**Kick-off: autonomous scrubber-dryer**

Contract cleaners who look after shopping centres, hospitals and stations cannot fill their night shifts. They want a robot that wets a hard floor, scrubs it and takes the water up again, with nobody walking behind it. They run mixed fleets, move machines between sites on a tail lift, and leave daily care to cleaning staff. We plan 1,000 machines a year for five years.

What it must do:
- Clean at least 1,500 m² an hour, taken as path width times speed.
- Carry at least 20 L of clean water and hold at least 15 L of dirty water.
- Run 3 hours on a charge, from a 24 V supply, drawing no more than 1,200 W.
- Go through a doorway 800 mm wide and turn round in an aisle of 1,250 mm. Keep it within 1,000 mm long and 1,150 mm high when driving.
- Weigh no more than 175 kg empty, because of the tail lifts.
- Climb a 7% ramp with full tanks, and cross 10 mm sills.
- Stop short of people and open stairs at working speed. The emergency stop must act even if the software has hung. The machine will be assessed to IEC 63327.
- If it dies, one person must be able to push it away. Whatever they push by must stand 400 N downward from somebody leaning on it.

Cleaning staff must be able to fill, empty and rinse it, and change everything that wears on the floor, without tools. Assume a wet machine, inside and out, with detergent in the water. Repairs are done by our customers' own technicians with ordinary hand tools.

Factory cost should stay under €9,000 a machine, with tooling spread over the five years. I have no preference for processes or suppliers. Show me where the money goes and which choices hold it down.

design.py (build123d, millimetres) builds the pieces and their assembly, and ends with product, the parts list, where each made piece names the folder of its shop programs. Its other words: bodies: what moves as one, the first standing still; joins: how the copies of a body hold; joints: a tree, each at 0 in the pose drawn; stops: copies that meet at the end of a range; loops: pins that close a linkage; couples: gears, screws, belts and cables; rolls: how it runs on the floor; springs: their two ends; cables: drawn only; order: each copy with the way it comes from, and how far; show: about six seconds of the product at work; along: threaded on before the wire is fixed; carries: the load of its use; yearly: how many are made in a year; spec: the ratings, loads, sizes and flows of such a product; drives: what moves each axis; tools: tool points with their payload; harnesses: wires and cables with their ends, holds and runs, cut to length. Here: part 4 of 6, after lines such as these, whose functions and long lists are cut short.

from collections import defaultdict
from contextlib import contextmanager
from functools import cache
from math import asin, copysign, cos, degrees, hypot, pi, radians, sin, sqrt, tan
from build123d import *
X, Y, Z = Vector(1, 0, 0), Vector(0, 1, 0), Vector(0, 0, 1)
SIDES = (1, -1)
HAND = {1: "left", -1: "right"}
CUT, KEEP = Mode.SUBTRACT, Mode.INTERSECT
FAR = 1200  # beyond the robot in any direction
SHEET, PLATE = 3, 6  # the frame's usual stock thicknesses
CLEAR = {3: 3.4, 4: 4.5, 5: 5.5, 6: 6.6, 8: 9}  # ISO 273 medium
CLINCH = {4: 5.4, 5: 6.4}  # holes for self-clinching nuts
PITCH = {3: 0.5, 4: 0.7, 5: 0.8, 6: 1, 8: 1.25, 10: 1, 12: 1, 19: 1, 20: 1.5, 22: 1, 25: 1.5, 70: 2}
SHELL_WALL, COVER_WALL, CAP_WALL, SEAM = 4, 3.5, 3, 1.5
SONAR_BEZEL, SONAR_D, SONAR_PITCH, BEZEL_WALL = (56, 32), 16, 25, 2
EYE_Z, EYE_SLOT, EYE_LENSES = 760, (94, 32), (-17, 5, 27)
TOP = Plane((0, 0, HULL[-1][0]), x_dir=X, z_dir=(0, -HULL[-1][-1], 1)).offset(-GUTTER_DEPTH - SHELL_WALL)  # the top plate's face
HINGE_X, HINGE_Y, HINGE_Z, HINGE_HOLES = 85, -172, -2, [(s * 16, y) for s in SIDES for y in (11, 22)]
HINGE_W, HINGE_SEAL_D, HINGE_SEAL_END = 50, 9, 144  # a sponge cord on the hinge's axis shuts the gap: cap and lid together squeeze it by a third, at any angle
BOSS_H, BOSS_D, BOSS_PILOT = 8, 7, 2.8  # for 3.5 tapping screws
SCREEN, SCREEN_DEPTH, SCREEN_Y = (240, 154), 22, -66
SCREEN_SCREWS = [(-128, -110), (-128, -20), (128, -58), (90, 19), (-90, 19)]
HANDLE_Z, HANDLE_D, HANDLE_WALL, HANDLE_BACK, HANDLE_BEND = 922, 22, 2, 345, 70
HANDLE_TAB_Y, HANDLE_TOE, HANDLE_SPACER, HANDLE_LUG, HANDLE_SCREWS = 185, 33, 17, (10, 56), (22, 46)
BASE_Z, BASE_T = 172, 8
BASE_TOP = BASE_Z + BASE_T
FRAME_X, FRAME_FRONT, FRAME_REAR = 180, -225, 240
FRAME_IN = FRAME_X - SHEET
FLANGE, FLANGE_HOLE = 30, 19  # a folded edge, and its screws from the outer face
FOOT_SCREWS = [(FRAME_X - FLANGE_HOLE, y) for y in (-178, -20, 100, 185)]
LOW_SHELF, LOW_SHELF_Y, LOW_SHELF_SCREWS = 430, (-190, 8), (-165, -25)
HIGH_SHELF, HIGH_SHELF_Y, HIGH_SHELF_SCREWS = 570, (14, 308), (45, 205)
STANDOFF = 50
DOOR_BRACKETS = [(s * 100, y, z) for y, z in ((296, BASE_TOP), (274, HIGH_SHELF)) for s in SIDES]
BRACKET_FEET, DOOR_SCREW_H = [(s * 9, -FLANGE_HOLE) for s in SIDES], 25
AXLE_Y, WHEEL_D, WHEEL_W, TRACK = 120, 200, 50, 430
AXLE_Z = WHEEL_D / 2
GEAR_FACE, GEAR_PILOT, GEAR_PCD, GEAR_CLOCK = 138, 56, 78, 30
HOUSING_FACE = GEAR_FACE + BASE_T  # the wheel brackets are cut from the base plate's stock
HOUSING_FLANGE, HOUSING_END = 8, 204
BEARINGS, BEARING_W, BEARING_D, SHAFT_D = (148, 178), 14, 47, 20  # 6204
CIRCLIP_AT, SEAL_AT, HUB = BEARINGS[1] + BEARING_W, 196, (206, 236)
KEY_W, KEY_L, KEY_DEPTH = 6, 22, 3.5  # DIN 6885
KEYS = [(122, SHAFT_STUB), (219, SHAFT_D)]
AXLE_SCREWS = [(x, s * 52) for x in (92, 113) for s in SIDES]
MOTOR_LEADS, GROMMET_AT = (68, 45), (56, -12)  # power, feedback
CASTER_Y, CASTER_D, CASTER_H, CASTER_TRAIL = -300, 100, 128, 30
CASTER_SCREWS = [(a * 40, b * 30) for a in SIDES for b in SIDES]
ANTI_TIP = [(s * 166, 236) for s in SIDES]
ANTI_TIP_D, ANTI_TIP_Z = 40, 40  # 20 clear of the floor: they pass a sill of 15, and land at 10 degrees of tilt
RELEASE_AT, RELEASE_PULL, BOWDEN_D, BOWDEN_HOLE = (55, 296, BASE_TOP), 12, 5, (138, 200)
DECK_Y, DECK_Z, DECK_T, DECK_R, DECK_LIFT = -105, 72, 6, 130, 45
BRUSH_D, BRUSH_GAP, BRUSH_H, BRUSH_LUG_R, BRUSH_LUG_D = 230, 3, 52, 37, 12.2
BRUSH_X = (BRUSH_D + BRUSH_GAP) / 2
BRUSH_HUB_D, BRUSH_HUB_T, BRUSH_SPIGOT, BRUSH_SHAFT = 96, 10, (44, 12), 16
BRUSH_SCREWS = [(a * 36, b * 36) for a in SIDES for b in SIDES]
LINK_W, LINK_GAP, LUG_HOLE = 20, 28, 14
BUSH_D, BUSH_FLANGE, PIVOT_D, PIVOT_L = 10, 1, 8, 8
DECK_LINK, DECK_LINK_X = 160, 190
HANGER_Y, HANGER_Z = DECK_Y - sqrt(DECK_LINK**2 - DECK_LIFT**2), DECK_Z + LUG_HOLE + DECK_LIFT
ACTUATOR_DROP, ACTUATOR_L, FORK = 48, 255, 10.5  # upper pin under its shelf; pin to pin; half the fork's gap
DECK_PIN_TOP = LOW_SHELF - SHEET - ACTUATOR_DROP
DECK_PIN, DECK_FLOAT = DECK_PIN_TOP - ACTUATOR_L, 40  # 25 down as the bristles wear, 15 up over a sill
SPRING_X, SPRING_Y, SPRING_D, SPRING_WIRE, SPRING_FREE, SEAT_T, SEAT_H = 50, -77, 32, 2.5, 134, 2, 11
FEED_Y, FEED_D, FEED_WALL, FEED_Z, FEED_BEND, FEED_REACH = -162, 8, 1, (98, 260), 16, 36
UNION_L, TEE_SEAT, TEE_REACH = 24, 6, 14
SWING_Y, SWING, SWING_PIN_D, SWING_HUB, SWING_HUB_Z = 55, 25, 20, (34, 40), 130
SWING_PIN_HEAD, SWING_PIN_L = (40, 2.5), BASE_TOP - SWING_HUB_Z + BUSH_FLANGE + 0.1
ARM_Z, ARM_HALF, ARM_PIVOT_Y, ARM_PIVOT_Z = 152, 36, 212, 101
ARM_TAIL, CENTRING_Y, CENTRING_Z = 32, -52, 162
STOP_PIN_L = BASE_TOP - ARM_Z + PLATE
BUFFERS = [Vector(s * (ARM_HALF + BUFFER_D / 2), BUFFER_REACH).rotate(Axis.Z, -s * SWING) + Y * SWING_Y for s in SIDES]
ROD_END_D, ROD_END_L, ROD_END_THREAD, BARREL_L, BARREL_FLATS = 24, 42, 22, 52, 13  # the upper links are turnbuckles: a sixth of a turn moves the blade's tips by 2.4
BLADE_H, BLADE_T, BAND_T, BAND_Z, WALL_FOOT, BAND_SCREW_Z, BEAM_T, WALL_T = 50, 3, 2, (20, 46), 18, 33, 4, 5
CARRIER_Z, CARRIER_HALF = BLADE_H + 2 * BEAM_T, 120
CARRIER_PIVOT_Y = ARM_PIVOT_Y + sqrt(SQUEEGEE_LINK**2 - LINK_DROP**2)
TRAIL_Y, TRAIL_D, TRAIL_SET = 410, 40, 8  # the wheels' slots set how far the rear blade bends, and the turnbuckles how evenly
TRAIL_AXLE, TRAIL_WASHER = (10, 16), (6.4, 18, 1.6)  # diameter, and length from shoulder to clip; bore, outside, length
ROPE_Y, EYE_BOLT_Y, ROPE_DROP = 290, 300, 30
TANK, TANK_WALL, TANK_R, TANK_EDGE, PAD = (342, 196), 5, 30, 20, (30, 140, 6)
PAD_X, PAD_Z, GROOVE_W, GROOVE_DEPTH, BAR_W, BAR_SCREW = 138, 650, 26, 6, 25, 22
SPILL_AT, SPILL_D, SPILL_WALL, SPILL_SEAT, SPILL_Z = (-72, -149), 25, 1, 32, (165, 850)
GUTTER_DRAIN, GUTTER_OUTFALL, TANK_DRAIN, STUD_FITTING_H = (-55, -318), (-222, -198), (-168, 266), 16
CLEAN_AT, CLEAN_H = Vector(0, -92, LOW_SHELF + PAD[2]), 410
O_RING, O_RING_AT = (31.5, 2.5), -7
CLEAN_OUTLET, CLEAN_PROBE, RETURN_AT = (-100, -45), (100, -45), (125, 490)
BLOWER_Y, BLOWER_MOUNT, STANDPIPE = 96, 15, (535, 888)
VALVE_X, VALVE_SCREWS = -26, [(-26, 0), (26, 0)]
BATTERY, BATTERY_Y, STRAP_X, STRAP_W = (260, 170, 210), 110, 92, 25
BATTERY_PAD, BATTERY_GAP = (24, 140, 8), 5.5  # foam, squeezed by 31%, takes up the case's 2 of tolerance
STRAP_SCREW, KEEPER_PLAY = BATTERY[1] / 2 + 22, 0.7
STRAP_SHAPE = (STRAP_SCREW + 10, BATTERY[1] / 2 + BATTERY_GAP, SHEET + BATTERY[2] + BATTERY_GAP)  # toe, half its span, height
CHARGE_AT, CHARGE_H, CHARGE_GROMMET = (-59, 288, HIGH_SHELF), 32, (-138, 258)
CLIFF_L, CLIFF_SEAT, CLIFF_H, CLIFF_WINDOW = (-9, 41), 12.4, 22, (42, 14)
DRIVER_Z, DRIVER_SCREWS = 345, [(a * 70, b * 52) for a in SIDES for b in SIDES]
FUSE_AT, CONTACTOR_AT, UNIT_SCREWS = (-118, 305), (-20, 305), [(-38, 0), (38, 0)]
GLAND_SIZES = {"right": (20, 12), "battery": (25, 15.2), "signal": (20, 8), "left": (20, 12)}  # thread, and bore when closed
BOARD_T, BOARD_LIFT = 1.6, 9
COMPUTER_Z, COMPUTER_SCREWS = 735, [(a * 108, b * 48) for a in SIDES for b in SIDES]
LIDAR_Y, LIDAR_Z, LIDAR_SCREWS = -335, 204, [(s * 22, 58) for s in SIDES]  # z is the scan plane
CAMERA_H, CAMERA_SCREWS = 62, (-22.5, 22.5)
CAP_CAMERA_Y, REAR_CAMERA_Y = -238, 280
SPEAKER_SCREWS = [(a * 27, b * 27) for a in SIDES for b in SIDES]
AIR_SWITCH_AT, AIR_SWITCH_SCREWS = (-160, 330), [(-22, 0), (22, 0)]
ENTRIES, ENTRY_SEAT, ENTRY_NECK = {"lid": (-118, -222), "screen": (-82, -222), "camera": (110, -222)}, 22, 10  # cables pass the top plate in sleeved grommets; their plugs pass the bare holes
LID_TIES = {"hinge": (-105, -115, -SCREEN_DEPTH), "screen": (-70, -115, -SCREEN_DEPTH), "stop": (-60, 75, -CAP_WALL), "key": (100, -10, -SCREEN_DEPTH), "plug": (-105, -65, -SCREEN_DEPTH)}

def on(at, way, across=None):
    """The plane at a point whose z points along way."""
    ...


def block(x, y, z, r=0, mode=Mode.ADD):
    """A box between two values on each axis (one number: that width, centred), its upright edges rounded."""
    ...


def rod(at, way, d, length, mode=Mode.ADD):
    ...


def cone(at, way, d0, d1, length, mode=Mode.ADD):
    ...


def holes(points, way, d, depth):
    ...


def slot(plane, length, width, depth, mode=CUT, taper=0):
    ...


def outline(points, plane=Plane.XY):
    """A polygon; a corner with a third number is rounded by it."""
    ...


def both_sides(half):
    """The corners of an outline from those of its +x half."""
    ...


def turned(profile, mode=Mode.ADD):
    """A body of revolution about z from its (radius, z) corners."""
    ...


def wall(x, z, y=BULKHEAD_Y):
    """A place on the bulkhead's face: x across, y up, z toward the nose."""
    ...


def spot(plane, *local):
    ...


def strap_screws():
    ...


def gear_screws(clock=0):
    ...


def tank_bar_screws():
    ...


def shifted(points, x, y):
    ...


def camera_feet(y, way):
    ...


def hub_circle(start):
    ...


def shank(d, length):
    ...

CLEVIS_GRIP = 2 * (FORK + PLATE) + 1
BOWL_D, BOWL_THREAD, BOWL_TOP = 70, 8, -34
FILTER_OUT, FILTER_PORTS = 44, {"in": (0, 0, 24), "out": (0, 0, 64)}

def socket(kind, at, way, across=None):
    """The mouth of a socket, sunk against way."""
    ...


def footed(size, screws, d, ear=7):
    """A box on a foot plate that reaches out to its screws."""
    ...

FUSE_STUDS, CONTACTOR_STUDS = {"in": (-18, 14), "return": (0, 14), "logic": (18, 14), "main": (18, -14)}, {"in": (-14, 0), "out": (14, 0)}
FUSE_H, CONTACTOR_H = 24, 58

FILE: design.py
@cache
def make_fuse_block():
    with BuildPart() as unit:
        footed((60, 50, FUSE_H), UNIT_SCREWS, 5)
        for x, y in FUSE_STUDS.values():
            rod((x, y, FUSE_H), Z, 6, 12)
            block(14, (y - 6, y + 6), (FUSE_H, FUSE_H + 7))
    return unit.part


@cache
def make_contactor():
    with BuildPart() as unit:
        footed((54, 54, 8), UNIT_SCREWS, 5)
        rod((0, 0, 0), Z, 52, CONTACTOR_H)
        block(3, 40, (CONTACTOR_H, CONTACTOR_H + 14))
        for x, y in CONTACTOR_STUDS.values():
            rod((x, y, CONTACTOR_H), Z, 6, 12)
    return unit.part


DRIVER = (160, 88, 32)
DRIVER_PORTS = {
    "supply": ("XT60", (DRIVER[0] / 2, 24, 17), X, Y),
    "bus": ("JST XH 3", (DRIVER[0] / 2, -10, 17), X, Y),
    "safety": ("JST XH 4", (DRIVER[0] / 2, -30, 17), X, Y),
    **{f"{HAND[s]} {name}": (kind, (s * x, -DRIVER[1] / 2, 17), -Y, X) for s in SIDES for name, kind, x in (("motor", "Mini-Fit 2x3", 64), ("feedback", "Micro-Fit 2x4", 44))},
}


@cache
def make_traction_driver():
    with BuildPart() as unit:
        footed(DRIVER, DRIVER_SCREWS, 4, 8)
        with Locations([(x, 0, DRIVER[2]) for x in range(-66, 67, 12)]):
            Box(6, 70, 8, mode=CUT)
        for port in DRIVER_PORTS.values():
            socket(*port)
    return unit.part


COMPUTER = (200, 116, 56)
COMPUTER_PORTS = {
    name: (kind, (side * COMPUTER[0] / 2, y, 36), X * side, Y)
    for name, kind, side, y in (("cap camera", "USB-A", 1, 40), ("chest camera", "USB-A", 1, 16), ("rear camera", "USB-A", 1, -8), ("lidar", "RJ45", 1, -38), ("screen", "USB-C", -1, 10), ("supply", "Micro-Fit 2x2", -1, -38))
}


@cache
def make_computer():
    with BuildPart() as unit:
        footed(COMPUTER, COMPUTER_SCREWS, 4)
        with Locations([(x, 0, COMPUTER[2]) for x in range(-90, 91, 10)]):
            Box(6, FAR, 16, mode=CUT)
        holes([(s * 70, COMPUTER[1] / 2, 34) for s in SIDES], -Y, 6, 8)
        for port in COMPUTER_PORTS.values():
            socket(*port)
    return unit.part


@cache
def make_antenna():
    with BuildPart() as stub:
        turned([*shank(6, 6), (3, 0), (5, 0), (4, 38, 3), (0, 38)])
    return stub.part


LIDAR_PORTS = {"supply": ("M12 4", (-14, 0, 68), Z, X), "network": ("M12 4", (14, 0, 68), Z, X)}
CAMERA_PORT, SONAR_PORT = ("USB-C", (45, 0, 12), X, Z), ("JST XH 4", (0, 0, -18), -Z, X)


@cache
def make_lidar():
    """It hangs head down, its scan plane at z = 0."""
    with BuildPart() as unit:
        turned([(0, -18), (22, -18, 4), (27, 18), (0, 18)])
        block(60, 60, (18, 68), 5)
        holes([(x, 30, z) for x, z in LIDAR_SCREWS], -Y, 3, 7)
        for port in LIDAR_PORTS.values():
            socket(*port)
    return unit.part


@cache
def make_depth_camera():
    with BuildPart() as unit:
        slot(Plane.XY, 90, 25, 24, Mode.ADD)
        for x in EYE_LENSES:
            rod((x, 0, 24), Z, 11, 1)
        holes([(x, 0) for x in CAMERA_SCREWS], Z, 3, 7)
        socket(*CAMERA_PORT)
    return unit.part


@cache
def make_sonar():
    """z = 0 is the face of its two transducers."""
    with BuildPart() as unit:
        slot(Plane.XY.offset(-18), 48, 24, 14, Mode.ADD)
        for side in SIDES:
            rod((side * SONAR_PITCH / 2, 0, 0), -Z, SONAR_D - 0.2, 5)
            rod((side * SONAR_PITCH / 2, 0, 0), -Z, SONAR_D - 4, 0.6, CUT)
        socket(*SONAR_PORT)
    return unit.part


@cache
def make_loudspeaker():
    with BuildPart() as unit:
        block(66, 66, (0, 3), 6)
        turned([(0, -26), (16, -26), (16, -14), (27, 0), (27, 6), (24, 6), (0, 6)])
        cone((0, 0, 6), -Z, 48, 14, 10, CUT)
        holes(SPEAKER_SCREWS, Z, CLEAR[3], 3)
    return unit.part


@cache
def make_air_switch():
    with BuildPart() as unit:
        footed((32, 32, 22), AIR_SWITCH_SCREWS, 4)
        rod((0, -16, 14), -Y, 7, 8)
    return unit.part


@cache
def make_charging_socket():
    """Its contacts are sleeves, sunk in the insulator; the charger's plug bridges the two small ones."""
    with BuildPart() as unit:
        turned([(0, -20), (10, -20), (10, -10), (11, -10), (11, 0), (15, 0), (15, 33), (12, 33), (12, 25), (0, 25)])
        holes([(s * 5, 0, 25) for s in SIDES], -Z, 4.5, 18)
        holes([(0, s * 7, 25) for s in SIDES], -Z, 2, 12)
    return unit.part


@cache
def make_socket_cap():
    with BuildPart() as cap:
        turned([(0, 27), (12.2, 27), (12.2, 33), (15, 33), (15, 36, 1.5), (0, 36)])
        block(16, 3, (36, 44))
    return cap.part


ISOLATOR_H, ISOLATOR_STUDS = 36, {"in": -12, "out": 12}


@cache
def make_isolator():
    """It stands on the slot's roof, and is turned from below, inside the lidar's slot."""
    with BuildPart() as unit:
        turned([(0, -8), (11, -8), (11, 0), (24, 0), (24, ISOLATOR_H, 3), (0, ISOLATOR_H)])
        block(3, 36, (ISOLATOR_H, ISOLATOR_H + 14))
        for x in ISOLATOR_STUDS.values():
            rod((x, 0, ISOLATOR_H), Z, 6, 12)
        rod((0, 0, -8), -Z, 18, 3)
        slot(Plane.XY.offset(-10), 20, 6, -10, Mode.ADD)
    return unit.part


@cache
def make_cliff_sensor():
    """Looks along -z, and switches when the floor is further off than it was taught."""
    with BuildPart() as unit:
        rod((0, 0, CLIFF_L[0]), Z, 12, CLIFF_L[1] - CLIFF_L[0])
        rod((0, 0, CLIFF_L[0]), Z, 8, 0.6, CUT)
    return unit.part


SCREEN_PORT = ("USB-C", (LID_TIES["screen"][0], 30, -SCREEN_DEPTH), -Z, X)


@cache
def make_screen():
    seat = -CAP_WALL - BOSS_H
    with BuildPart() as unit:
        block(*SCREEN, (-SCREEN_DEPTH, 0), 5.7)
        for x, y in shifted(SCREEN_SCREWS, 0, -SCREEN_Y):
            block((x - 10, x + 10), (y - 10, y + 10), (seat - 2, seat), 4)
            rod((x, y, seat), -Z, 4, 2, CUT)
        add(make_screen_glass(), mode=CUT)
        socket(*SCREEN_PORT)
    return unit.part

@cache
def make_screen_glass():
    with BuildPart() as glass:
        block(217, 136, (-1, 0))  # 10.1 inches
    return glass.part


def panel_switch(d, bezel, height, body, depth):
    turned([(0, -depth), (body / 2, -depth), (body / 2, -12), (d / 2, -12), (d / 2, 0), (bezel / 2, 0), (bezel / 2 - 1.5, height), (0, height)])


@cache
def make_stop_switch():
    with BuildPart() as unit:
        panel_switch(22, 52, 9, 21, 42)
    return unit.part


@cache
def make_stop_button():
    with BuildPart() as mushroom:
        turned([(0, 9), (11, 9), (11, 13), (18, 13), (18, 25.5, 3), (0, 25.5)])
    return mushroom.part


@cache
def make_key_switch():
    with BuildPart() as unit:
        panel_switch(22, 29, 7, 21, 36)
    return unit.part


@cache
def make_key_ring():
    with BuildPart() as lens:
        turned([(7, 7), (12.5, 7), (12, 10.5, 1.5), (7, 10.5)])
    return lens.part


@cache
def make_switch_key():
    with BuildPart() as key:
        extrude(outline(both_sides([(4, 7), (4, 11), (10, 14), (10, 42, 6)]), Plane.XZ), 3, both=True)
    return key.part


@cache
def make_push_button():
    with BuildPart() as unit:
        panel_switch(19, 24, 2, 18, 30)
        rod((0, 0, 2), Z, 14, 1.5)
    return unit.part


def hinge_leaf(way, spans):
    """A leaf that drops from its knuckles to the bosses."""
    seat = -CAP_WALL - BOSS_H - HINGE_Z
    block(50, (way * 1, way * 27), (seat - 2, seat))
    for x0, x1 in spans:
        rod((x0, 0, 0), X, 8, x1 - x0)
        block((x0, x1), (way * 1, way * 3), (seat, 0))
    holes([(x, way * y, seat) for x, y in HINGE_HOLES], -Z, 4, 2)


@cache
def make_hinge_base():
    with BuildPart() as leaf:
        hinge_leaf(-1, [(-25, -11), (11, 25)])
        rod((-25, 0, 0), X, 4, 50)
    return leaf.part


@cache
def make_hinge_leaf():
    with BuildPart() as leaf:
        hinge_leaf(1, [(-10.9, 10.9)])
        rod((-25, 0, 0), X, 4.04, 50, CUT)
    return leaf.part


# ======== Bill of materials ========

STEEL, STAINLESS, ALLOY = "mild steel S235", "stainless steel 304", "aluminium 6061-T6"
WHITE, BLACK, BLACK_RUBBER, CHASSIS_PAINT, FRAME_PAINT = "#f1eff3 plastic", "#17191d plastic", "#17191d rubber", "#1b1c1f paint", "#7d838b paint"


def made(material, finish, *names, **words):
    return {name: {"folder": name.lower().replace(" ", "_"), "material": material, "finish": finish, **words} for name in names}


def bought(name, material, finish, grams, *threads, **words):
    return {"bought": name, "material": material, "finish": finish, "grams": grams, "threads": list(threads), **words}


def thread(d, at, way, length, male=False):
    return {"male": male, "d": d, "pitch": PITCH[d], "from": Vector(at), "to": Vector(at) + way * length}


def stud(d, length):
    return thread(d, (0, 0, 0), -Z, length, male=True)


TRACTION = "brushless motor 24 V 150 W with planetary gearhead 25:1, Hall sensors, encoder, and spring-applied 1 N m brake with interlocked release lever"
WHEEL = "keyed drive wheel 200 x 50, polyurethane on cast iron"
CASTER = "swivel castor 100 mm, 150 kg"
BRUSH_DRIVE = "DC motor 24 V 150 W with planetary gearhead 11:1, sealed, with keyed shaft"
BRUSH = "disc brush 230 mm with three lugs, a water gutter and a steel catch plate"
ACTUATOR = "linear actuator 24 V 750 N, 100 mm stroke, 210 between pins when in, self-locking, with adjustable end switches"
FILTER = "water filter, screw bowl with cartridge"
COCKS = {"Recycling cock": "push-in stop cock with stem, for 8 mm hose", "Feed cock": "push-in three-way cock with stem, for 8 mm hose"}
HINGE = "torque hinge 3 N m"
RELEASE = "pull knob with cylinder lock and detent, for two Bowden cables"
LATCH = "weld-on toggle latch with a spring-wire loop"
TOUCH_SCREEN = "touch screen 10.1 inch, USB-C, 5 V 6 W"
STOP = "emergency stop switch 22 mm, 2 NC contacts, 24 V 3 A"
KEY_SWITCH = "key switch 22 mm, 24 V 5 A, with a lit ring on its switched pole"
CHARGE_INLET = "touch-proof panel charging socket with cap, 2 poles 30 V 30 A and 2 pilot contacts"

PIECES = {
    **made("ABS", WHITE, "Shell", "Front panel", "Sonar bezel"),
    **made("ABS", "#dcd8da plastic", "Camera bezel"),
    **made("ABS", BLACK, "Left flank", "Right flank", "Rear panel", "Rear door", "Left handle cover", "Right handle cover", "Bumper cover"),
    **made("PC-ABS", "#1d2229 plastic", "Cap", "Lid"),
    **made("acrylic", "#050807 plastic", "Cap window"),
    **made("PVC", BLACK_RUBBER, "Bumper tube"),  # soft plastisol, 55 Shore A
    **made("rubber EPDM", BLACK_RUBBER, "Bumper apron"),
    **made("rubber EPDM", "black rubber", "Splash skirt", "Tank pad", "Tank collar", "Filler collar"),
    **made("foam", "black rubber", "Tank gasket", "Filler gasket", "Battery pad"),  # closed-cell EPDM
    **made("rubber NR", "#14666b rubber", "Rear blade", "Front blade"),
    **made(STEEL, CHASSIS_PAINT, "Base plate", "Axle bracket", "Caster bridge", "Link hanger", "Battery tray", "Bumper carrier", "Bumper tab", "Slot roof", "Handle",
           "Left upright", "Right upright", "Swing arm", "Swing hub", "Stop pin", "Handle lug", "Handle plate", "Roller leg", "Strap keeper"),
    **made(STEEL, FRAME_PAINT, "Bulkhead", "Low shelf", "High shelf", "Shelf rib", "Actuator lug", "Rope lug", "Service plate", "Top plate", "Panel arch"),
    **made(STEEL, "zinc steel", "Battery strap", "Tank bar", "Tank hoop", "Door bracket", "Socket bracket", "Camera bracket", "Lidar bracket", "Camera arm", "Pipe stay", "Actuator stay",
           "Nose cliff bracket", "Tail cliff bracket", "Cap camera bracket"),
    **made(STAINLESS, STAINLESS, "Grille", "Deck plate", "Link lug", "Slotted lug", "Deck link", "Squeegee link", "Feed pipe", "Squeegee carrier", "Rear band", "Front band",
           "Suction pipe", "Drain pipe", "Standpipe", "Feed branch", "Spill pipe", "Exhaust pipe"),
    **made(STAINLESS, CHASSIS_PAINT, "Squeegee beam", "Rear wall", "Front wall", "Suction port", "Roller boss", "Swing pin"),
    **made("stainless steel 303", STAINLESS, "Seal sleeve"),
    **made("steel C45", "blackened steel", "Wheel shaft"),
    **made(ALLOY, ALLOY, "Bearing housing", "Bearing spacer", "Brush hub", "Lid frame", "Cap frame"),
    **made("acetal (POM)", "black plastic", "Spring seat"),
    **made("HDPE", "#cfe3f2 plastic", "Clean tank"),
    **made("HDPE", "#5c6168 plastic", "Recovery tank"),
    **made("ABS", "#2468b4 plastic", "Tank cover", "Filler cap"),
    **made("ABS", "#5c6168 plastic", "Spill tray"),
    **made("PP", "#e0b020 plastic", "Debris basket", "Basket lid"),
    **{f"Cap screw M{size}": {"bought": f"ISO4762 M{size}"} for size in ("3x8", "4x8", "5x16", "6x10", "6x14", "6x25", "8x12", "8x16")},
    **{f"Button screw M{size}": {"bought": f"ISO7380 M{size}"} for size in ("5x8", "8x16")},
    **{f"Button screw M{size}": {"bought": f"ISO7380 M{size}", "finish": "blackened steel"} for size in ("4x12", "4x16", "5x10", "5x20", "6x50")},
    **made("FR4", "green plastic", "Power board", "Control board"),
    "Hinge base": bought(HINGE, "zinc", "black paint", 35),
    "Hinge leaf": bought(HINGE, "zinc", "black paint", 30),
    "Tapping screw": {"bought": "TAPPING 3.5x9.5"},
    "Long tapping screw": {"bought": "TAPPING 3.5x13"},
    "Thumb screw": bought("knurled thumb screw M5 x 10 with a long collar", "PA6", "black plastic", 8, stud(5, 10)),
    **{f"Clinch nut M{d}": {"bought": f"CLINCH M{d}"} for d in CLINCH},
    "Jam nut": {"bought": "ISO4035 M6"},
    "Lock nut": {"bought": "ISO7040 M6"},
    "Weld nut": bought("weld nut DIN 929 M8", STAINLESS, STAINLESS, 6, thread(8, (0, 0, 0), Z, 6.5)),
    "O-ring": {"bought": f"ORING {O_RING[0]}x{O_RING[1]}"},
    "Board standoff": {"bought": f"STANDOFF M3x{BOARD_LIFT + SHEET}"},
    "E-clip": {"bought": "DIN6799 6", "flexible": True},
    "Magnet": {"bought": "MAGNET 12x3"},
    "Bearing inner ring": {"bought": "BEARING 6204"},
    "Bearing outer ring": {"bought": "BEARING 6204"},
    "Circlip": bought("circlip DIN 472 47 x 1.75", "spring steel", "blackened steel", 6, flexible=True),
    "Shaft seal": bought("shaft seal 25 x 47 x 7", "rubber NBR", "black rubber", 14),
    "Key": bought("parallel key DIN 6885 A 6 x 6 x 22", "steel C45", "steel C45", 6),
    "Wheel washer": bought("washer DIN 440 9 x 28 x 3", STEEL, "zinc steel", 13),
    "Hub washer": bought("washer DIN 440 6.6 x 22 x 2", STAINLESS, STAINLESS, 5),
    "Pivot screw": bought("shoulder screw ISO 7379 8 x 8, M6", STAINLESS, STAINLESS, 10, stud(6, 11)),
    "Axle screw": bought("shoulder screw ISO 7379 8 x 16, M6", STAINLESS, STAINLESS, 13, stud(6, 11)),
    "Roller screw": bought("shoulder screw ISO 7379 10 x 16, M8", STAINLESS, "blackened steel", 24, stud(8, 13)),
    "Link bush": bought("flanged polymer bush 8 x 10 x 7.8", "acetal (POM)", "#d8c25a plastic", 0.5),
    "Swing bush": bought("flanged polymer bush 20 x 22 x 12", "acetal (POM)", "#d8c25a plastic", 1.5),
    "Rope guide": bought("slit polymer clip bearing 9 x 12 for 8 mm plate", "acetal (POM)", "#d8c25a plastic", 1, flexible=True),
    "Clevis pin": bought("grooved clevis pin 8 x 38, hardened, zinc-flake coated", "steel C45", "zinc steel", 17),
    "Standoff": bought("hexagon standoff M5 x 50, male and female", STEEL, "blackened steel", 32, stud(5, 7), thread(5, Z * STANDOFF, -Z, 12)),
    "Handle spacer": bought(f"spacer 6.4 x 16 x {HANDLE_SPACER}", STEEL, "zinc steel", 22),
    **{f"Panel nut M{d}": bought(f"panel nut M{d} x {PITCH[d]}", "PA6", "black plastic", 2, thread(d, (0, 0, 0), Z, 4)) for d in (12, 19, 20, 22, 25)},
    **{f"{name.title()} gland": bought(f"cable gland M{d} x 1.5, closed to {bore} mm", "PA6", "black plastic", 12, stud(d, 9)) for name, (d, bore) in GLAND_SIZES.items()},
    "Cable grommet": bought("cable grommet 28 x 34", "rubber EPDM", "black rubber", 5),
    "Pipe grommet": bought("pipe seal grommet 32 x 40", "rubber EPDM", "black rubber", 6),
    "Spill grommet": bought("pipe seal grommet 25 x 32", "rubber EPDM", "black rubber", 4),
    "Lead grommet": bought("cable grommet 14 x 20", "rubber EPDM", "black rubber", 2),
    "Bowden grommet": bought("cable grommet 6 x 12", "rubber EPDM", "black rubber", 1),
    "Riser grommet": bought(f"slit sleeve grommet for a 7 mm bundle and a {ENTRY_SEAT} mm hole", "rubber EPDM", "black rubber", 6),
    "USB grommet": bought(f"slit sleeve grommet for a 4 mm cable and a {ENTRY_SEAT} mm hole", "rubber EPDM", "black rubber", 6),
    "Hinge seal": bought(f"closed-cell EPDM sponge cord {HINGE_SEAL_D} mm, cut to {2 * HINGE_X - HINGE_W}", "foam", "black rubber", 3),
    "Hinge end seal": bought(f"closed-cell EPDM sponge cord {HINGE_SEAL_D} mm, cut to {HINGE_SEAL_END - HINGE_X - HINGE_W // 2}", "foam", "black rubber", 1),
    "Stud fitting": bought("push-in stud fitting M10 x 1 for 8 mm hose", "brass C360", "chrome", 14, stud(10, 5)),
    "Fitting grommet": bought("top-hat tank grommet 16 x 22", "rubber EPDM", "black rubber", 3),
    "Deck spring": bought(f"compression spring {SPRING_WIRE} x {SPRING_D}, free length {SPRING_FREE}, 0.95 N/mm", STAINLESS, STAINLESS, 57),
    "Centring spring": bought("extension spring 1.2 x 11 with loops, free length 62, 0.5 N/mm", STAINLESS, STAINLESS, 11),
    "Spring post": bought("spring anchor post M5", STAINLESS, STAINLESS, 5, stud(5, 6)),
    "Swing buffer": bought("rubber buffer sleeve 20 x 16 for a 14 mm pin", "rubber EPDM", "black rubber", 3),
    "Eye bolt": bought("eye bolt M6 x 12", STAINLESS, STAINLESS, 15, stud(6, 12)),
    "Star knob": bought("star knob 40 with stud M8 x 16", "PA6", "#e0b020 plastic", 30, stud(8, 16)),
    "Toggle latch": bought(LATCH, STAINLESS, STAINLESS, 34),
    "Latch loop": bought(LATCH, "stainless spring steel 301", STAINLESS, 6, flexible=True),
    "Latch keeper": bought("weld-on keeper for a toggle latch", STAINLESS, STAINLESS, 5),
    "Band stud": bought("shoulder screw DIN 923 M5 x 5", STAINLESS, STAINLESS, 4, stud(5, 7)),
    "Band screw": bought("knurled shoulder thumb screw M5, shoulder 7 x 5", STAINLESS, STAINLESS, 19, stud(5, 7)),
    **{f"{hand} rod end": bought(f"rod end ISO 12240-4 E, PTFE-lined, bore 8, male M8 {hand.lower()}", STAINLESS, STAINLESS, 30, thread(8, Z * ROD_END_L, -Z, ROD_END_THREAD, male=True)) for hand in ("Right-hand", "Left-hand")},
    "Right-hand jam nut": {"bought": "ISO4035 M8"},
    "Left-hand jam nut": bought("thin nut M8 left-hand", STAINLESS, STAINLESS, 3, thread(8, (0, 0, 0), Z, 4)),
    "Pitch barrel": bought(f"hexagon turnbuckle barrel {BARREL_L} long, M8 right-hand and left-hand", STAINLESS, STAINLESS, 40, thread(8, (0, 0, 0), Z, 20), thread(8, Z * BARREL_L, -Z, 20)),
    "Trail axle": bought("stub axle 10 x 16, M6, grooved for a clip", STAINLESS, STAINLESS, 15, stud(6, 17)),
    "Trail clip": bought("polymer snap clip for an 8 mm groove, with a finger tab", "acetal (POM)", "#e0b020 plastic", 0.3, flexible=True),
    "Trail washer": bought("washer ISO 7093 6.4 x 18 x 1.6", STAINLESS, STAINLESS, 3),
    "Guide roller": bought("buffer roller 100 x 20, plain bore 10", "PP", "black rubber", 130),
    "Trail wheel": bought("polyurethane roller 40 x 15, plain bore 10", "PA6", "grey plastic", 20),
    "Anti-tip roller": bought("nylon roller 40 x 15, plain bore 8, 75 kg", "PA6", "black plastic", 18),
    "Traction gearmotor": bought(TRACTION, ALLOY, "#2b2e33 paint", 4400, *(thread(6, (x, y, GEAR_FACE), -Z, 12) for x, y in gear_screws())),
    "Traction output": bought(TRACTION, "steel C45", "steel C45", 125),
    "Release barrel": bought(RELEASE, "zinc", "black paint", 55, stud(22, 10)),
    "Release knob": bought(RELEASE, "PA6", "#b3261e plastic", 30),
    "Wheel centre": bought(WHEEL, "cast iron", "#25272b paint", 2700),
    "Tyre": bought(WHEEL, "TPU", "#3b3d42 rubber", 480),
    "Caster plate": bought(CASTER, STEEL, "zinc steel", 400),
    "Caster fork": bought(CASTER, STEEL, "blackened steel", 380),
    "Caster wheel": bought(CASTER, "PA6", "#26282c rubber", 320),
    "Brush gearmotor": bought(BRUSH_DRIVE, ALLOY, "#2b2e33 paint", 4300),
    "Brush shaft": bought(BRUSH_DRIVE, STAINLESS, STAINLESS, 150, thread(6, (0, 0, BRUSH_H - BRUSH_SPIGOT[1] + 1 - DECK_Z), Z, 16)),
    "Brush block": bought(BRUSH, "PP", "black plastic", 750),
    "Catch plate": bought(BRUSH, STEEL, "zinc steel", 75),
    "Bristles": bought(BRUSH, "nylon bristle", "#34373c plastic", 250),
    "Actuator": bought(ACTUATOR, ALLOY, ALLOY, 900),
    "Actuator rod": bought(ACTUATOR, STAINLESS, STAINLESS, 180),
    "Blower": bought("bypass vacuum blower 24 V 320 W, 13 kPa", ALLOY, ALLOY, 2300),
    "Silencer": bought("foam-lined exhaust silencer with 36 mm cuff and 32 mm spigot", "rubber EPDM", "black rubber", 95),
    "Exhaust hose": bought("wire-reinforced hose, 32 mm bore, 0.4 m", "rubber EPDM", "black rubber", 170),
    "Silencer clamp": bought("worm-drive hose clamp DIN 3017 32 to 50", STAINLESS, STAINLESS, 20),
    "Rubber mount": bought("rubber mount 20 x 15, M5 both ends", "rubber NR", "black rubber", 14, thread(5, (0, 0, 0), Z, 6.5), thread(5, Z * BLOWER_MOUNT, -Z, 6.5)),
    "Float valve": bought("ball float shut-off valve with demister mesh, for 32 mm pipe", "PP", "white plastic", 120),
    "Tank elbow": bought("barbed tank elbow, push-in for 8 mm hose", "acetal (POM)", "white plastic", 12),
    "Intake strainer": bought("plug-in suction strainer with 1 mm slots, stem 6", "acetal (POM)", "white plastic", 14),
    "Check valve": bought("push-in tank inlet with check valve, for 8 mm hose", "acetal (POM)", "white plastic", 12),
    "Level probe": bought("capacitive level probe 280 mm, 5 V, barbed", "PP", "white plastic", 60),
    "Pump": bought("diaphragm pump 24 V 15 W, 1 L/min", "PA6", "#30343a plastic", 480),
    "Filter head": bought(FILTER, "PP", "#2468b4 plastic", 160, thread(BOWL_D, (0, BOWL_TOP, FILTER_OUT), Y, BOWL_THREAD)),
    "Filter bowl": bought(FILTER, "SAN", "clear", 190, stud(BOWL_D, BOWL_THREAD)),
    **{name: bought(unit, "acetal (POM)", "white plastic", 18) for name, unit in COCKS.items()},
    **{f"{name} handle": bought(unit, "acetal (POM)", "#2468b4 plastic", 5) for name, unit in COCKS.items()},
    "Solenoid valve": bought("solenoid water valve 24 V 6 W, normally closed", "brass C360", "brass C360", 220),
    "Hose union": bought("push-in union for 8 mm pipe and hose", "acetal (POM)", "black plastic", 3),
    "Tie mount": bought("adhesive cable tie mount 19 x 19", "PA6", "white plastic", 1),
    "Feed tee": bought("socket-weld tee for 8 mm tube", STAINLESS, STAINLESS, 22),
    "Suction elbow": bought("rubber hose elbow, 32 mm bore", "rubber EPDM", "black rubber", 40),
    "Suction cuff": bought("push-on rubber cuff, 32 mm bore", "rubber EPDM", "black rubber", 14),
    "Drain hose": bought("corrugated drain hose with cap and snap clip, 32 mm cuff", "rubber EPDM", "black rubber", 250),
    "Hose clamp": bought("worm-drive hose clamp DIN 3017 25 to 40", STAINLESS, STAINLESS, 18),
    "Air nipple": bought("elbow nipple M5 for 4 mm hose", "brass C360", "brass C360", 18, stud(5, SHEET)),
    "Battery": bought("LiFePO4 battery 24 V 60 Ah with protection circuit, thermistor, coulomb counter on CAN and charging port fused at 30 A", "ABS", "#27455f plastic", 16000),
    "Fuse block": bought("fuse block 32 V with fuses of 50 A, 20 A and 5 A", "PBT-GF30 V0", "#b3261e plastic", 140),
    "Contactor": bought("DC contactor 24 V coil, 100 A, with mirror contact", "PBT-GF30 V0", "black plastic", 400),
    "Traction driver": bought("two-axis brushless servo driver 24 V 2 x 15 A, CAN, with safe torque off, and brake outputs that are fed only from its safety socket", ALLOY, "#1d1f24 paint", 480),
    "Computer": bought("fanless computer 9 to 36 V 45 W", ALLOY, "#3a3f47 paint", 2200, *(thread(6, (s * 70, COMPUTER[1] / 2, 34), -Y, 8) for s in SIDES)),
    "Antenna": bought("stub antenna, Wi-Fi and LTE", "ABS", "black plastic", 8, stud(6, 6)),
    "Lidar": bought("2D lidar 270 degrees, 24 V 4 W, Ethernet", ALLOY, "#14181c plastic", 250, *(thread(3, (x, 30, z), -Y, 7) for x, z in LIDAR_SCREWS)),
    "Depth camera": bought("stereo depth camera, USB-C, 5 V 3 W", ALLOY, "#2a2a2e paint", 72, *(thread(3, (x, 0, 0), Z, 7) for x in CAMERA_SCREWS)),
    "Front sonar": bought("twin ultrasonic sensor 5 V, white", "ABS", "#e6e3e6 plastic", 22),
    "Side sonar": bought("twin ultrasonic sensor 5 V, black", "ABS", "black plastic", 22),
    "Loudspeaker": bought("loudspeaker 66 mm, 8 ohm 5 W", "ABS", "black plastic", 130),
    "Air switch": bought("air-wave pressure switch, NC, 24 V", "ABS", "grey plastic", 30),
    "Charging socket": bought(CHARGE_INLET, "PA6", "black plastic", 45, stud(22, 10)),
    "Socket cap": bought(CHARGE_INLET, "rubber EPDM", "black rubber", 6),
    "Isolator": bought("battery isolator switch 32 V 100 A", "PBT-GF30 V0", "black plastic", 134, stud(22, 8)),
    "Cliff sensor": bought("time-of-flight distance sensor M12, 5 V, 1 m, switching output", STAINLESS, "black plastic", 25, thread(12, Z * CLIFF_L[1], -Z, CLIFF_L[1] - CLIFF_L[0], male=True)),
    "Screen": bought(TOUCH_SCREEN, "ABS", "#08090b plastic", 620),
    "Screen glass": bought(TOUCH_SCREEN, "PC", "#bcc5de plastic", 80),
    "Stop switch": bought(STOP, "PA6", "#b9b7a4 plastic", 45, stud(22, 12)),
    "Stop button": bought(STOP, "PA6", "#9c1a1c plastic", 12),
    "Key switch": bought(KEY_SWITCH, STAINLESS, STAINLESS, 50, stud(22, 12)),
    "Switch key": bought(KEY_SWITCH, "PA6", "black plastic", 8),
    "Key ring": bought(KEY_SWITCH, "PC", "#4a4fe0 plastic", 1),
    "Push button": bought("push button switch 19 mm, 24 V", STAINLESS, STAINLESS, 20, stud(19, 12)),
}


# ======== Where each copy goes, in the order of assembly ========

PLACES, BODIES, JOINS, ORDER = defaultdict(list), defaultdict(list, chassis=[]), [], []
benches = [ORDER]  # the list of steps that is being written
press_shop = {}  # each sheet piece's own list of steps


def copy_of(piece, place, body="chassis"):
    PLACES[piece].append(place.location if isinstance(place, Plane) else place)
    BODIES[body].append(name := f"{piece}-{len(PLACES[piece])}")
    return name


def fit(pieces, place=Location(), way=Z, travel=60, body="chassis", **join):
    """One step: a piece, or the parts of a bought unit as {piece: body}, comes in from way; join is kind=copy."""
    names = [copy_of(piece, place, home) for piece, home in (pieces if isinstance(pieces, dict) else {pieces: body}).items()]
    step(names, way, travel)
    JOINS.extend([names[0], other, kind] for kind, other in join.items())
    return names if isinstance(pieces, dict) else names[0]


def step(names, way, travel):
    benches[-1].append({"put": names, "from": way, "travel": travel})


def screws(piece, seats, way, body="chassis", travel=20, into=None, grip=SHEET):
    """Screws or nuts that bear at the seats and come from way; into is the sheet, grip under the heads, whose clinch nuts take them."""
    step(names := [copy_of(piece, on(at, way), body) for at in seats], way, travel)
    if into:
        nuts = [copy_of("Clinch nut M4" if "M4" in piece else "Clinch nut M5", on(Vector(at) - way * (grip + SHEET), -way)) for at in seats]
        press_shop[into].append({"put": nuts, "from": -way, "travel": 8})
        JOINS.extend([nut, into, "press"] for nut in nuts)
    return names


def screws_on(plane, piece, points, height=3, body="chassis", travel=20, **nuts):
    return screws(piece, [spot(plane, x, y, height) for x, y in points], plane.z_dir, body, travel, **nuts)


def unit_on(plane, pieces, screw, points, into=None):
    fit(pieces, plane, plane.z_dir, 30)
    screws_on(plane, screw, points, into=into)


@contextmanager
def aside(name, way, travel, *further):
    """What is fitted within is built on a bench, and then goes in as one."""
    benches.append([])
    yield
    steps = benches.pop()
    way_in = {"path": [way * travel, *further]} if further else {"from": way, "travel": travel}
    benches[-1] += [{"group": name, "steps": steps}, {"put": [f"@{name}"], **way_in}]


def fit_sheet(piece, place=Location(), way=Z, travel=60, *further):
    """A sheet piece that has its clinch nuts pressed in before it is fitted."""
    with aside(f"{piece.lower()} {len(PLACES[piece]) + 1} with nuts", way, travel, *further):
        press_shop[name := fit(piece, place)] = benches[-1]
    return name


FRAME_SCREW = "Button screw M5x8"  # stainless; screws of frame and running gear go in with medium threadlocker


def weld_chassis():
    base = fit("Base plate")
    fit("Caster bridge", Pos(0, CASTER_Y, CASTER_H), -Z, weld=base)
    for at in BUFFERS:
        fit("Stop pin", Pos(at + Z * (BASE_TOP - STOP_PIN_L)), -Z, weld=base)
    fit("Swing pin", on((0, SWING_Y, BASE_TOP), -Z), weld=base)  # 309L filler
    fit("Battery tray", Pos(0, BATTERY_Y, BASE_TOP), weld=base)
    for x, y in ANTI_TIP:
        fit("Roller leg", Pos(x, y, ANTI_TIP_Z), -Z, weld=base)
    for side in SIDES:
        fit("Strap keeper", Pos(side * STRAP_X, BATTERY_Y - STRAP_SCREW, BASE_TOP), weld=base)
        fit("Link hanger", Pos(side * (DECK_LINK_X - PLATE / 2), HANGER_Y, HANGER_Z), -Z, weld=base)
    for side in SIDES:
        fit("Cable grommet", Pos(side * GROMMET_AT[0], GROMMET_AT[1], BASE_TOP), snap=base)
    for at in both_sides([BOWDEN_HOLE]):
        fit("Bowden grommet", Pos(*at, BASE_TOP), snap=base)
    fit("Rope guide", Pos(0, ROPE_Y, BASE_TOP) * Rot(Z=-90), snap=base)
    screws("Stud fitting", [(*at, BASE_TOP) for at in (TANK_DRAIN, GUTTER_OUTFALL)], Z)


def axle(side):
    return Plane((0, AXLE_Y, AXLE_Z), x_dir=(0, -cos(radians(GEAR_CLOCK)), sin(radians(GEAR_CLOCK))), z_dir=X * side)


def fit_traction(side):
    at, out, wheel = axle(side), X * side, f"{HAND[side]} wheel"
    keys = [at.location * Pos(d / 2 - KEY_DEPTH, 0, z) for z, d in KEYS]
    bearing = {"Bearing inner ring": wheel, "Bearing outer ring": "chassis"}
    with aside(f"{HAND[side]} drive", -Z, 200):
        housing = fit("Bearing housing", at)
        with aside(f"{HAND[side]} shaft", out, 130):
            shaft = fit("Wheel shaft", at, body=wheel)
            fit(bearing, at.offset(BEARINGS[0]), -out, 70, press=shaft)
            fit("Bearing spacer", at.offset(BEARINGS[0] + BEARING_W), out, 80)
            fit(bearing, at.offset(BEARINGS[1]), out, 70, press=shaft)
        fit("Circlip", at.offset(CIRCLIP_AT + 0.05), out, snap=housing)
        fit("Shaft seal", at.offset(SEAL_AT), out, press=housing)
        fit("Seal sleeve", at, out, body=wheel)
        fit("Key", keys[0], at.x_dir, body=wheel)
        fit("Axle bracket", Pos(0, AXLE_Y) * Rot(Z=90 - 90 * side), -out)
        fit({"Traction gearmotor": "chassis", "Traction output": wheel}, at, -out, 80)
        screws_on(at, "Cap screw M6x25", gear_screws(), HOUSING_FACE + HOUSING_FLANGE, travel=80)
    screws("Cap screw M8x16", [(side * x, AXLE_Y + y, BASE_Z - BASE_T) for x, y in AXLE_SCREWS], -Z)
    fit("Key", keys[1], at.x_dir, 20, wheel)
    fit({"Wheel centre": wheel, "Tyre": wheel}, at, out, 90)
    fit("Wheel washer", at.offset(HUB[1]), out, body=wheel)
    fit("Button screw M8x16", at.offset(HUB[1] + 3), out, 20, wheel, glue=shaft)  # threadlocker


CASTER_AXLE = Vector(0, CASTER_Y + CASTER_TRAIL, CASTER_D / 2)


def fit_caster():
    top = Pos(0, CASTER_Y, CASTER_H)
    step([copy_of("Caster plate", top), copy_of("Caster fork", top, "caster fork"), copy_of("Caster wheel", on(CASTER_AXLE, X), "caster wheel")], -Z, 80)
    screws("Cap screw M8x12", [(x, CASTER_Y + y, CASTER_H - 4) for x, y in CASTER_SCREWS], -Z)


ANTI_TIP_AXLES = {f"{HAND[s]} anti-tip roller": on((*at, ANTI_TIP_Z), X * s).offset(PLATE / 2) for s, at in zip(SIDES, ANTI_TIP)}


def fit_anti_tip_rollers():
    for body, face in ANTI_TIP_AXLES.items():
        fit("Anti-tip roller", face.offset(8), face.z_dir, body=body)
        screws("Axle screw", [face.origin], face.z_dir, travel=40)
        screws("Jam nut", [face.offset(-PLATE).origin], -face.z_dir, travel=8)


def linkage(name, face, front, rear):
    """Four parallel links: each one's body and side, and its pivots on the lugs' faces."""
    return [(f"{name} {HAND[s]} {level} link", s, Vector(s * face, *front) + Z * rise, Vector(s * face, *rear) + Z * rise) for s in SIDES for level, rise in (("lower", 0), ("upper", LINK_GAP))]


DECK_LINKS = linkage("deck", DECK_LINK_X, (HANGER_Y, HANGER_Z), (DECK_Y, DECK_Z + LUG_HOLE))
SQUEEGEE_LINKS = linkage("squeegee", ARM_HALF, (ARM_PIVOT_Y, ARM_PIVOT_Z), (CARRIER_PIVOT_Y, CARRIER_Z + LUG_HOLE))


def fit_turnbuckle(body, front, rear):
    """Two rod ends of opposite hand in a barrel, each with its lock nut."""
    along = (rear - front).normalized()
    middle = on((front + rear) / 2, along)
    fit("Pitch barrel", middle.offset(-BARREL_L / 2), body=body)
    for hand, eye, way in (("Right-hand", front, -along), ("Left-hand", rear, along)):
        with aside(f"{body} {hand.lower()} end", way, 20):
            fit(f"{hand} rod end", on(eye, -way), body=body)
            screws(f"{hand} jam nut", [middle.origin + way * (BARREL_L / 2 + 4)], -way, body)


def fit_links(piece, links, carrier, carried, turnbuckles=()):
    for body, side, front, rear in links:
        out = X * side
        with aside(body, out, 40):
            if body in turnbuckles:
                fit_turnbuckle(body, front + out * PIVOT_L / 2, rear + out * PIVOT_L / 2)
            else:
                bar = fit(piece, Plane(front + out * (0.1 + BUSH_FLANGE + PLATE / 2), x_dir=X, z_dir=X.cross(rear - front)), body=body)
                for pivot in (front, rear):
                    fit("Link bush", on(pivot + out * (0.1 + BUSH_FLANGE), -out), -out, 20, body, press=bar)
        for pivot, home in ((front, carrier), (rear, carried)):
            screws("Pivot screw", [pivot], out, home, 30)
            screws("Jam nut", [pivot - out * PLATE], -out, home, 8)


def fit_clevis_pin(y, z, body, *way_in):
    head = FORK + PLATE + 0.2
    benches[-1].append({"put": [pin := copy_of("Clevis pin", on((head, y, z), X), body)], "path": [X * 50, *way_in]})
    fit("E-clip", on((head - CLEVIS_GRIP - 0.72, y, z), X, -Y), Y, 14, body, snap=pin)


def fit_actuator(name, body, y, z, turn):
    step([copy_of("Actuator", Pos(0, y, z) * Rot(Z=turn), body), copy_of("Actuator rod", Pos(0, y, z - ACTUATOR_L), f"{name} rod")], -Z, 26)
    fit_clevis_pin(y, z, "chassis")


def fit_squeegee_arm():
    for n, at in enumerate(BUFFERS, 1):
        fit("Swing buffer", Pos(at + Z * (BASE_TOP - STOP_PIN_L)), -Z, 30, press=f"Stop pin-{n}")
    with aside("swing arm", -Z, 60):
        arm = fit("Swing arm", Pos(0, SWING_Y), body="swing arm")
        hub = fit("Swing hub", Pos(0, SWING_Y, SWING_HUB_Z), body="swing arm", weld=arm)
        for z, way in ((SWING_HUB_Z, -Z), (SWING_HUB_Z + SWING_HUB[1], Z)):
            fit("Swing bush", on((0, SWING_Y, z), way), way, 30, "swing arm", press=hub)
        screws("Spring post", [(0, SWING_Y - ARM_TAIL, ARM_Z)], Z, "swing arm")
    tip = on((0, SWING_Y, BASE_TOP - SWING_PIN_L), -Z)
    fit("Wheel washer", tip, -Z)
    fit("Button screw M8x16", tip.offset(3), -Z, 20, glue="Swing pin-1")  # threadlocker
    screws("Spring post", [(0, CENTRING_Y, BASE_Z)], -Z)
    fit("Centring spring", Pos(0, CENTRING_Y, CENTRING_Z), X, 30)


def fit_deck():
    top = Plane((0, DECK_Y, DECK_Z))
    for side in SIDES:
        fit("Spring seat", on((side * SPRING_X, SPRING_Y, BASE_Z), -Z), -Z)
    screws("Cap screw M5x16", [(s * SPRING_X, SPRING_Y, BASE_Z - SEAT_H) for s in SIDES], -Z)
    with aside("brush deck", -Z, 260):
        plate = fit("Deck plate", top, body="deck")
        with aside("feed pipes", Z, 40):
            tee = fit("Feed tee", Pos(0, FEED_Y, FEED_Z[0]), body="deck")
            pipe = fit("Feed pipe", Pos(0, FEED_Y), body="deck", weld=tee)
            branches = [fit("Feed branch", Pos(0, FEED_Y) * Rot(Z=90 - 90 * side), X * side, body="deck", weld=tee) for side in SIDES]
        JOINS.extend([branch, plate, "weld"] for branch in branches)
        for side in SIDES:
            fit("Link lug", Pos(side * (DECK_LINK_X - PLATE / 2), DECK_Y, DECK_Z), body="deck", weld=plate)
            fit("Slotted lug", Pos(side * (FORK + PLATE / 2), DECK_Y, DECK_Z), body="deck", weld=plate)
        fit("Splash skirt", top, Z, 260, "skirt")
        for side in SIDES:
            x, brush = side * BRUSH_X, f"{HAND[side]} brush"
            _, shaft = fit({"Brush gearmotor": "deck", "Brush shaft": brush}, Pos(x, DECK_Y, DECK_Z))
            screws_on(top, "Cap screw M6x14", shifted(BRUSH_SCREWS, x, 0), 8, "deck")
            hub = fit("Brush hub", Pos(x, DECK_Y, BRUSH_H), -Z, body=brush)
            for u, v in hub_circle(60):
                fit("Magnet", Pos(x + u, DECK_Y + v, BRUSH_H), -Z, body=brush, glue=hub)
            end = on((x, DECK_Y, BRUSH_H - BRUSH_SPIGOT[1]), -Z)
            fit("Hub washer", end, -Z, body=brush)
            fit("Cap screw M6x14", end.offset(2), -Z, 20, brush, glue=shaft)  # threadlocker
            fit("Spring seat", Pos(side * SPRING_X, SPRING_Y, DECK_Z), body="deck")
            screws_on(top, "Cap screw M5x16", [(side * SPRING_X, SPRING_Y - DECK_Y)], SEAT_H, "deck")
            fit("Deck spring", Pos(side * SPRING_X, SPRING_Y, DECK_Z + SEAT_T), body="deck")
    fit_links("Deck link", DECK_LINKS, "chassis", "deck")
    fit("Hose union", on((FEED_REACH - UNION_L / 2, FEED_Y, FEED_Z[1]), X), X, 30, "deck", press=pipe)  # its toothed collet grips


def fit_squeegee_carrier():
    with aside("carrier", -Z, 80):
        carrier = fit("Squeegee carrier", body="squeegee")
        for side in SIDES:
            fit("Link lug", Pos(side * (ARM_HALF - PLATE / 2), CARRIER_PIVOT_Y, CARRIER_Z), body="squeegee", weld=carrier)
        screws("Eye bolt", [(0, EYE_BOLT_Y, CARRIER_Z)], Z, "squeegee")
        screws("Lock nut", [(0, EYE_BOLT_Y, CARRIER_Z - BEAM_T)], -Z, "squeegee")
        for side in SIDES:
            ear = on((side * CARRIER_HALF, TRAIL_Y, TRAIL_D / 2), X * side)
            out, washer, reach = ear.z_dir, TRAIL_WASHER[2], TRAIL_AXLE[1]
            with aside(f"{HAND[side]} trail axle", out, 40):
                stub = fit("Trail axle", ear.offset(washer), body="squeegee")
                fit("Trail washer", ear, -out, 40, "squeegee")
            screws("Trail washer", [ear.offset(-BEAM_T).origin], -out, "squeegee")
            screws("Lock nut", [ear.offset(-BEAM_T - washer).origin], -out, "squeegee")
            fit("Trail wheel", ear.offset(washer + reach / 2), out, 40, f"{HAND[side]} trail wheel")
            fit("Trail clip", on(ear.offset(washer + reach + 0.02).origin, out, -Z), Z, 14, "squeegee", snap=stub)
    fit_links("Squeegee link", SQUEEGEE_LINKS, "swing arm", "squeegee", [body for body, *_ in SQUEEGEE_LINKS if "upper" in body])


def fit_bracket(piece, plane, feet, into=None):
    fit(piece, plane, plane.z_dir, 30)
    screws_on(plane, FRAME_SCREW, feet, travel=12, into=into)


def fit_door_brackets(places, into=None):
    for at in places:
        fit_sheet("Door bracket", Pos(at), travel=30)
        screws_on(Plane(at), FRAME_SCREW, BRACKET_FEET, travel=12, into=into)


def fit_through_panel(pieces, plane, d, thickness, body="chassis"):
    fit(pieces, plane, plane.z_dir, 50, body)
    fit(f"Panel nut M{d}", plane.offset(-thickness - 4), -plane.z_dir, 40, body)


def fit_camera(plane):
    fit("Depth camera", plane, plane.z_dir, 30)
    screws("Cap screw M3x8", [spot(plane, x, 0, -SHEET) for x in CAMERA_SCREWS], -plane.z_dir, travel=12)


def fit_camera_on_bracket(name, piece, foot, seat, into):
    with aside(name, foot.z_dir, 30):
        fit(piece, foot)
        fit_camera(seat(foot))
    screws_on(foot, FRAME_SCREW, camera_feet(0, 1), travel=12, into=into)


def camera_seat(foot):
    return on(spot(foot, 0, 0, CAMERA_H), foot.y_dir)


REAR_CAMERA = Plane((0, REAR_CAMERA_Y, HIGH_SHELF))
CAP_CAMERA = Plane(spot(TOP, 0, CAP_CAMERA_Y, 0), x_dir=-X, z_dir=TOP.z_dir)
CHARGE_SOCKET = on(Vector(CHARGE_AT) + Z * CHARGE_H, Y)
RELEASE_SEAT = on(Vector(RELEASE_AT) + Z * CHARGE_H, Y)
AIR_SWITCH = on((FRAME_X, *AIR_SWITCH_AT), X)
DRIVER_SEAT = wall(0, DRIVER_Z, LOW_SHELF_Y[1] - SHEET)
BATTERY_AT = Vector(0, BATTERY_Y, BASE_TOP + SHEET)


def fit_battery_and_uprights():
    fit_door_brackets(DOOR_BRACKETS[:2])
    fit_bracket("Socket bracket", Plane(RELEASE_AT), BRACKET_FEET)
    fit_through_panel({"Release barrel": "chassis", "Release knob": "release knob"}, RELEASE_SEAT, 22, SHEET)
    for side in SIDES:
        with aside(f"{HAND[side]} upright", Z, 60):
            upright = fit_sheet(f"{HAND[side].title()} upright")
            fit("Handle plate", Pos(Z=HANDLE_Z * (1 - side)) * Rot(Y=90 - 90 * side), -X * side, weld=upright)
        screws("Cap screw M6x10", [(side * x, y, BASE_TOP + SHEET) for x, y in FOOT_SCREWS], Z)
        fit("Battery pad", on(BATTERY_AT + Vector(side * (BATTERY[0] / 2 + BATTERY_GAP), 0, 17), -X * side, Z), -X * side, 20, glue="Battery tray-1")
    with aside("battery", Y, 15, Z * 60):
        fit("Battery", Pos(BATTERY_AT))
        for side in SIDES:
            with aside(f"{HAND[side]} strap", Z, 230):
                strap = fit("Battery strap", Pos(foot := Vector(side * STRAP_X, BATTERY_Y, BASE_TOP)))
                _, half, top = STRAP_SHAPE
                for at, way in ((Z * top, -Z), (Vector(0, half, top / 2), -Y), (Vector(0, -half, top / 2), Y)):
                    fit("Battery pad", on(foot + at, way), way, 12, glue=strap)
    screws("Cap screw M6x10", [(x, y, BASE_TOP + SHEET) for x, y in strap_screws()], Z)


def side_screws(points, into):
    for side in SIDES:
        screws(FRAME_SCREW, [(side * FRAME_X, y, z) for y, z in points], X * side, into=into)


def screw_tank_bars(bars, seats):
    for bar, seat in zip(bars, seats):
        side_screws([seat], bar)


def fit_shelf(piece, level, lug, pin, tank_at, ribs):
    shelf = fit_sheet(piece, Pos(Z=level))
    for side in SIDES:
        fit(lug, Pos(side * (FORK + PLATE / 2), *pin), -Z, weld=shelf)
    for y, way in ribs:
        fit("Shelf rib", on((0, y, level if way == Z else level - SHEET), -way), way, 90, weld=shelf)
    for side in SIDES:
        fit("Tank pad", Pos(side * PAD_X, tank_at.Y, level), glue=shelf)
    return shelf


def fit_in_grommet(piece, seat, vessel, travel=60):
    grommet = fit("Fitting grommet", seat, seat.z_dir, 30, press=vessel)
    fit(piece, seat, seat.z_dir, travel, press=grommet)

def fit_side_pads(y, across):
    for side in SIDES:
        fit("Tank pad", on((side * FRAME_IN, y, PAD_Z), -X * side, across), -X * side, 20, glue=f"{HAND[side].title()} upright-1")


def fit_tank_bars(at, height, rear="Tank bar"):
    seat = lambda end: Pos(at + Vector(0, end * (TANK[1] / 2 - GROOVE_DEPTH + SHEET), height / 2)) * Rot(Z=90 - 90 * end)
    return [fit_sheet(piece, seat(end), Y * end) for end, piece in zip(SIDES, (rear, "Tank bar"))]


def fit_clean_side():
    with aside("low shelf", Z, 700):
        shelf = fit_shelf("Low shelf", LOW_SHELF, "Actuator lug", (DECK_Y, DECK_PIN_TOP), CLEAN_AT, [(DECK_Y + s * 22, -Z) for s in SIDES])
        unit_on(DRIVER_SEAT, "Traction driver", "Cap screw M4x8", DRIVER_SCREWS, shelf)
        fit("Solenoid valve", Pos(VALVE_X, FEED_Y, LOW_SHELF - SHEET), -Z)
        screws("Cap screw M4x8", [(x, y, LOW_SHELF - SHEET - 3) for x, y in shifted(VALVE_SCREWS, VALVE_X, FEED_Y)], -Z, into=shelf)
        fit_actuator("deck", "deck actuator", DECK_Y, DECK_PIN_TOP, 0)
    side_screws([(y, LOW_SHELF - FLANGE_HOLE) for y in LOW_SHELF_SCREWS], shelf)
    fit_clevis_pin(DECK_Y, DECK_PIN, "deck", -Y * 100, -Z * 22, -Y * 300)
    fit_side_pads(CLEAN_AT.Y, Y)
    with aside("clean tank", Z, 560):
        vessel = fit("Clean tank", Pos(CLEAN_AT))
        fit_in_grommet("Tank elbow", on((*CLEAN_OUTLET, CLEAN_AT.Z), -Z, -X), vessel)
        fit_in_grommet("Level probe", on((*CLEAN_PROBE, CLEAN_AT.Z), -Z), vessel, 300)
        fit_in_grommet("Check valve", on((RETURN_AT[0], CLEAN_AT.Y + TANK[1] / 2, RETURN_AT[1]), Y), vessel)
        fit("Spill grommet", on((*SPILL_AT, CLEAN_AT.Z), -Z), -Z, press=vessel)
        bars = fit_tank_bars(CLEAN_AT, CLEAN_H)
    screw_tank_bars(bars, tank_bar_screws()[:2])
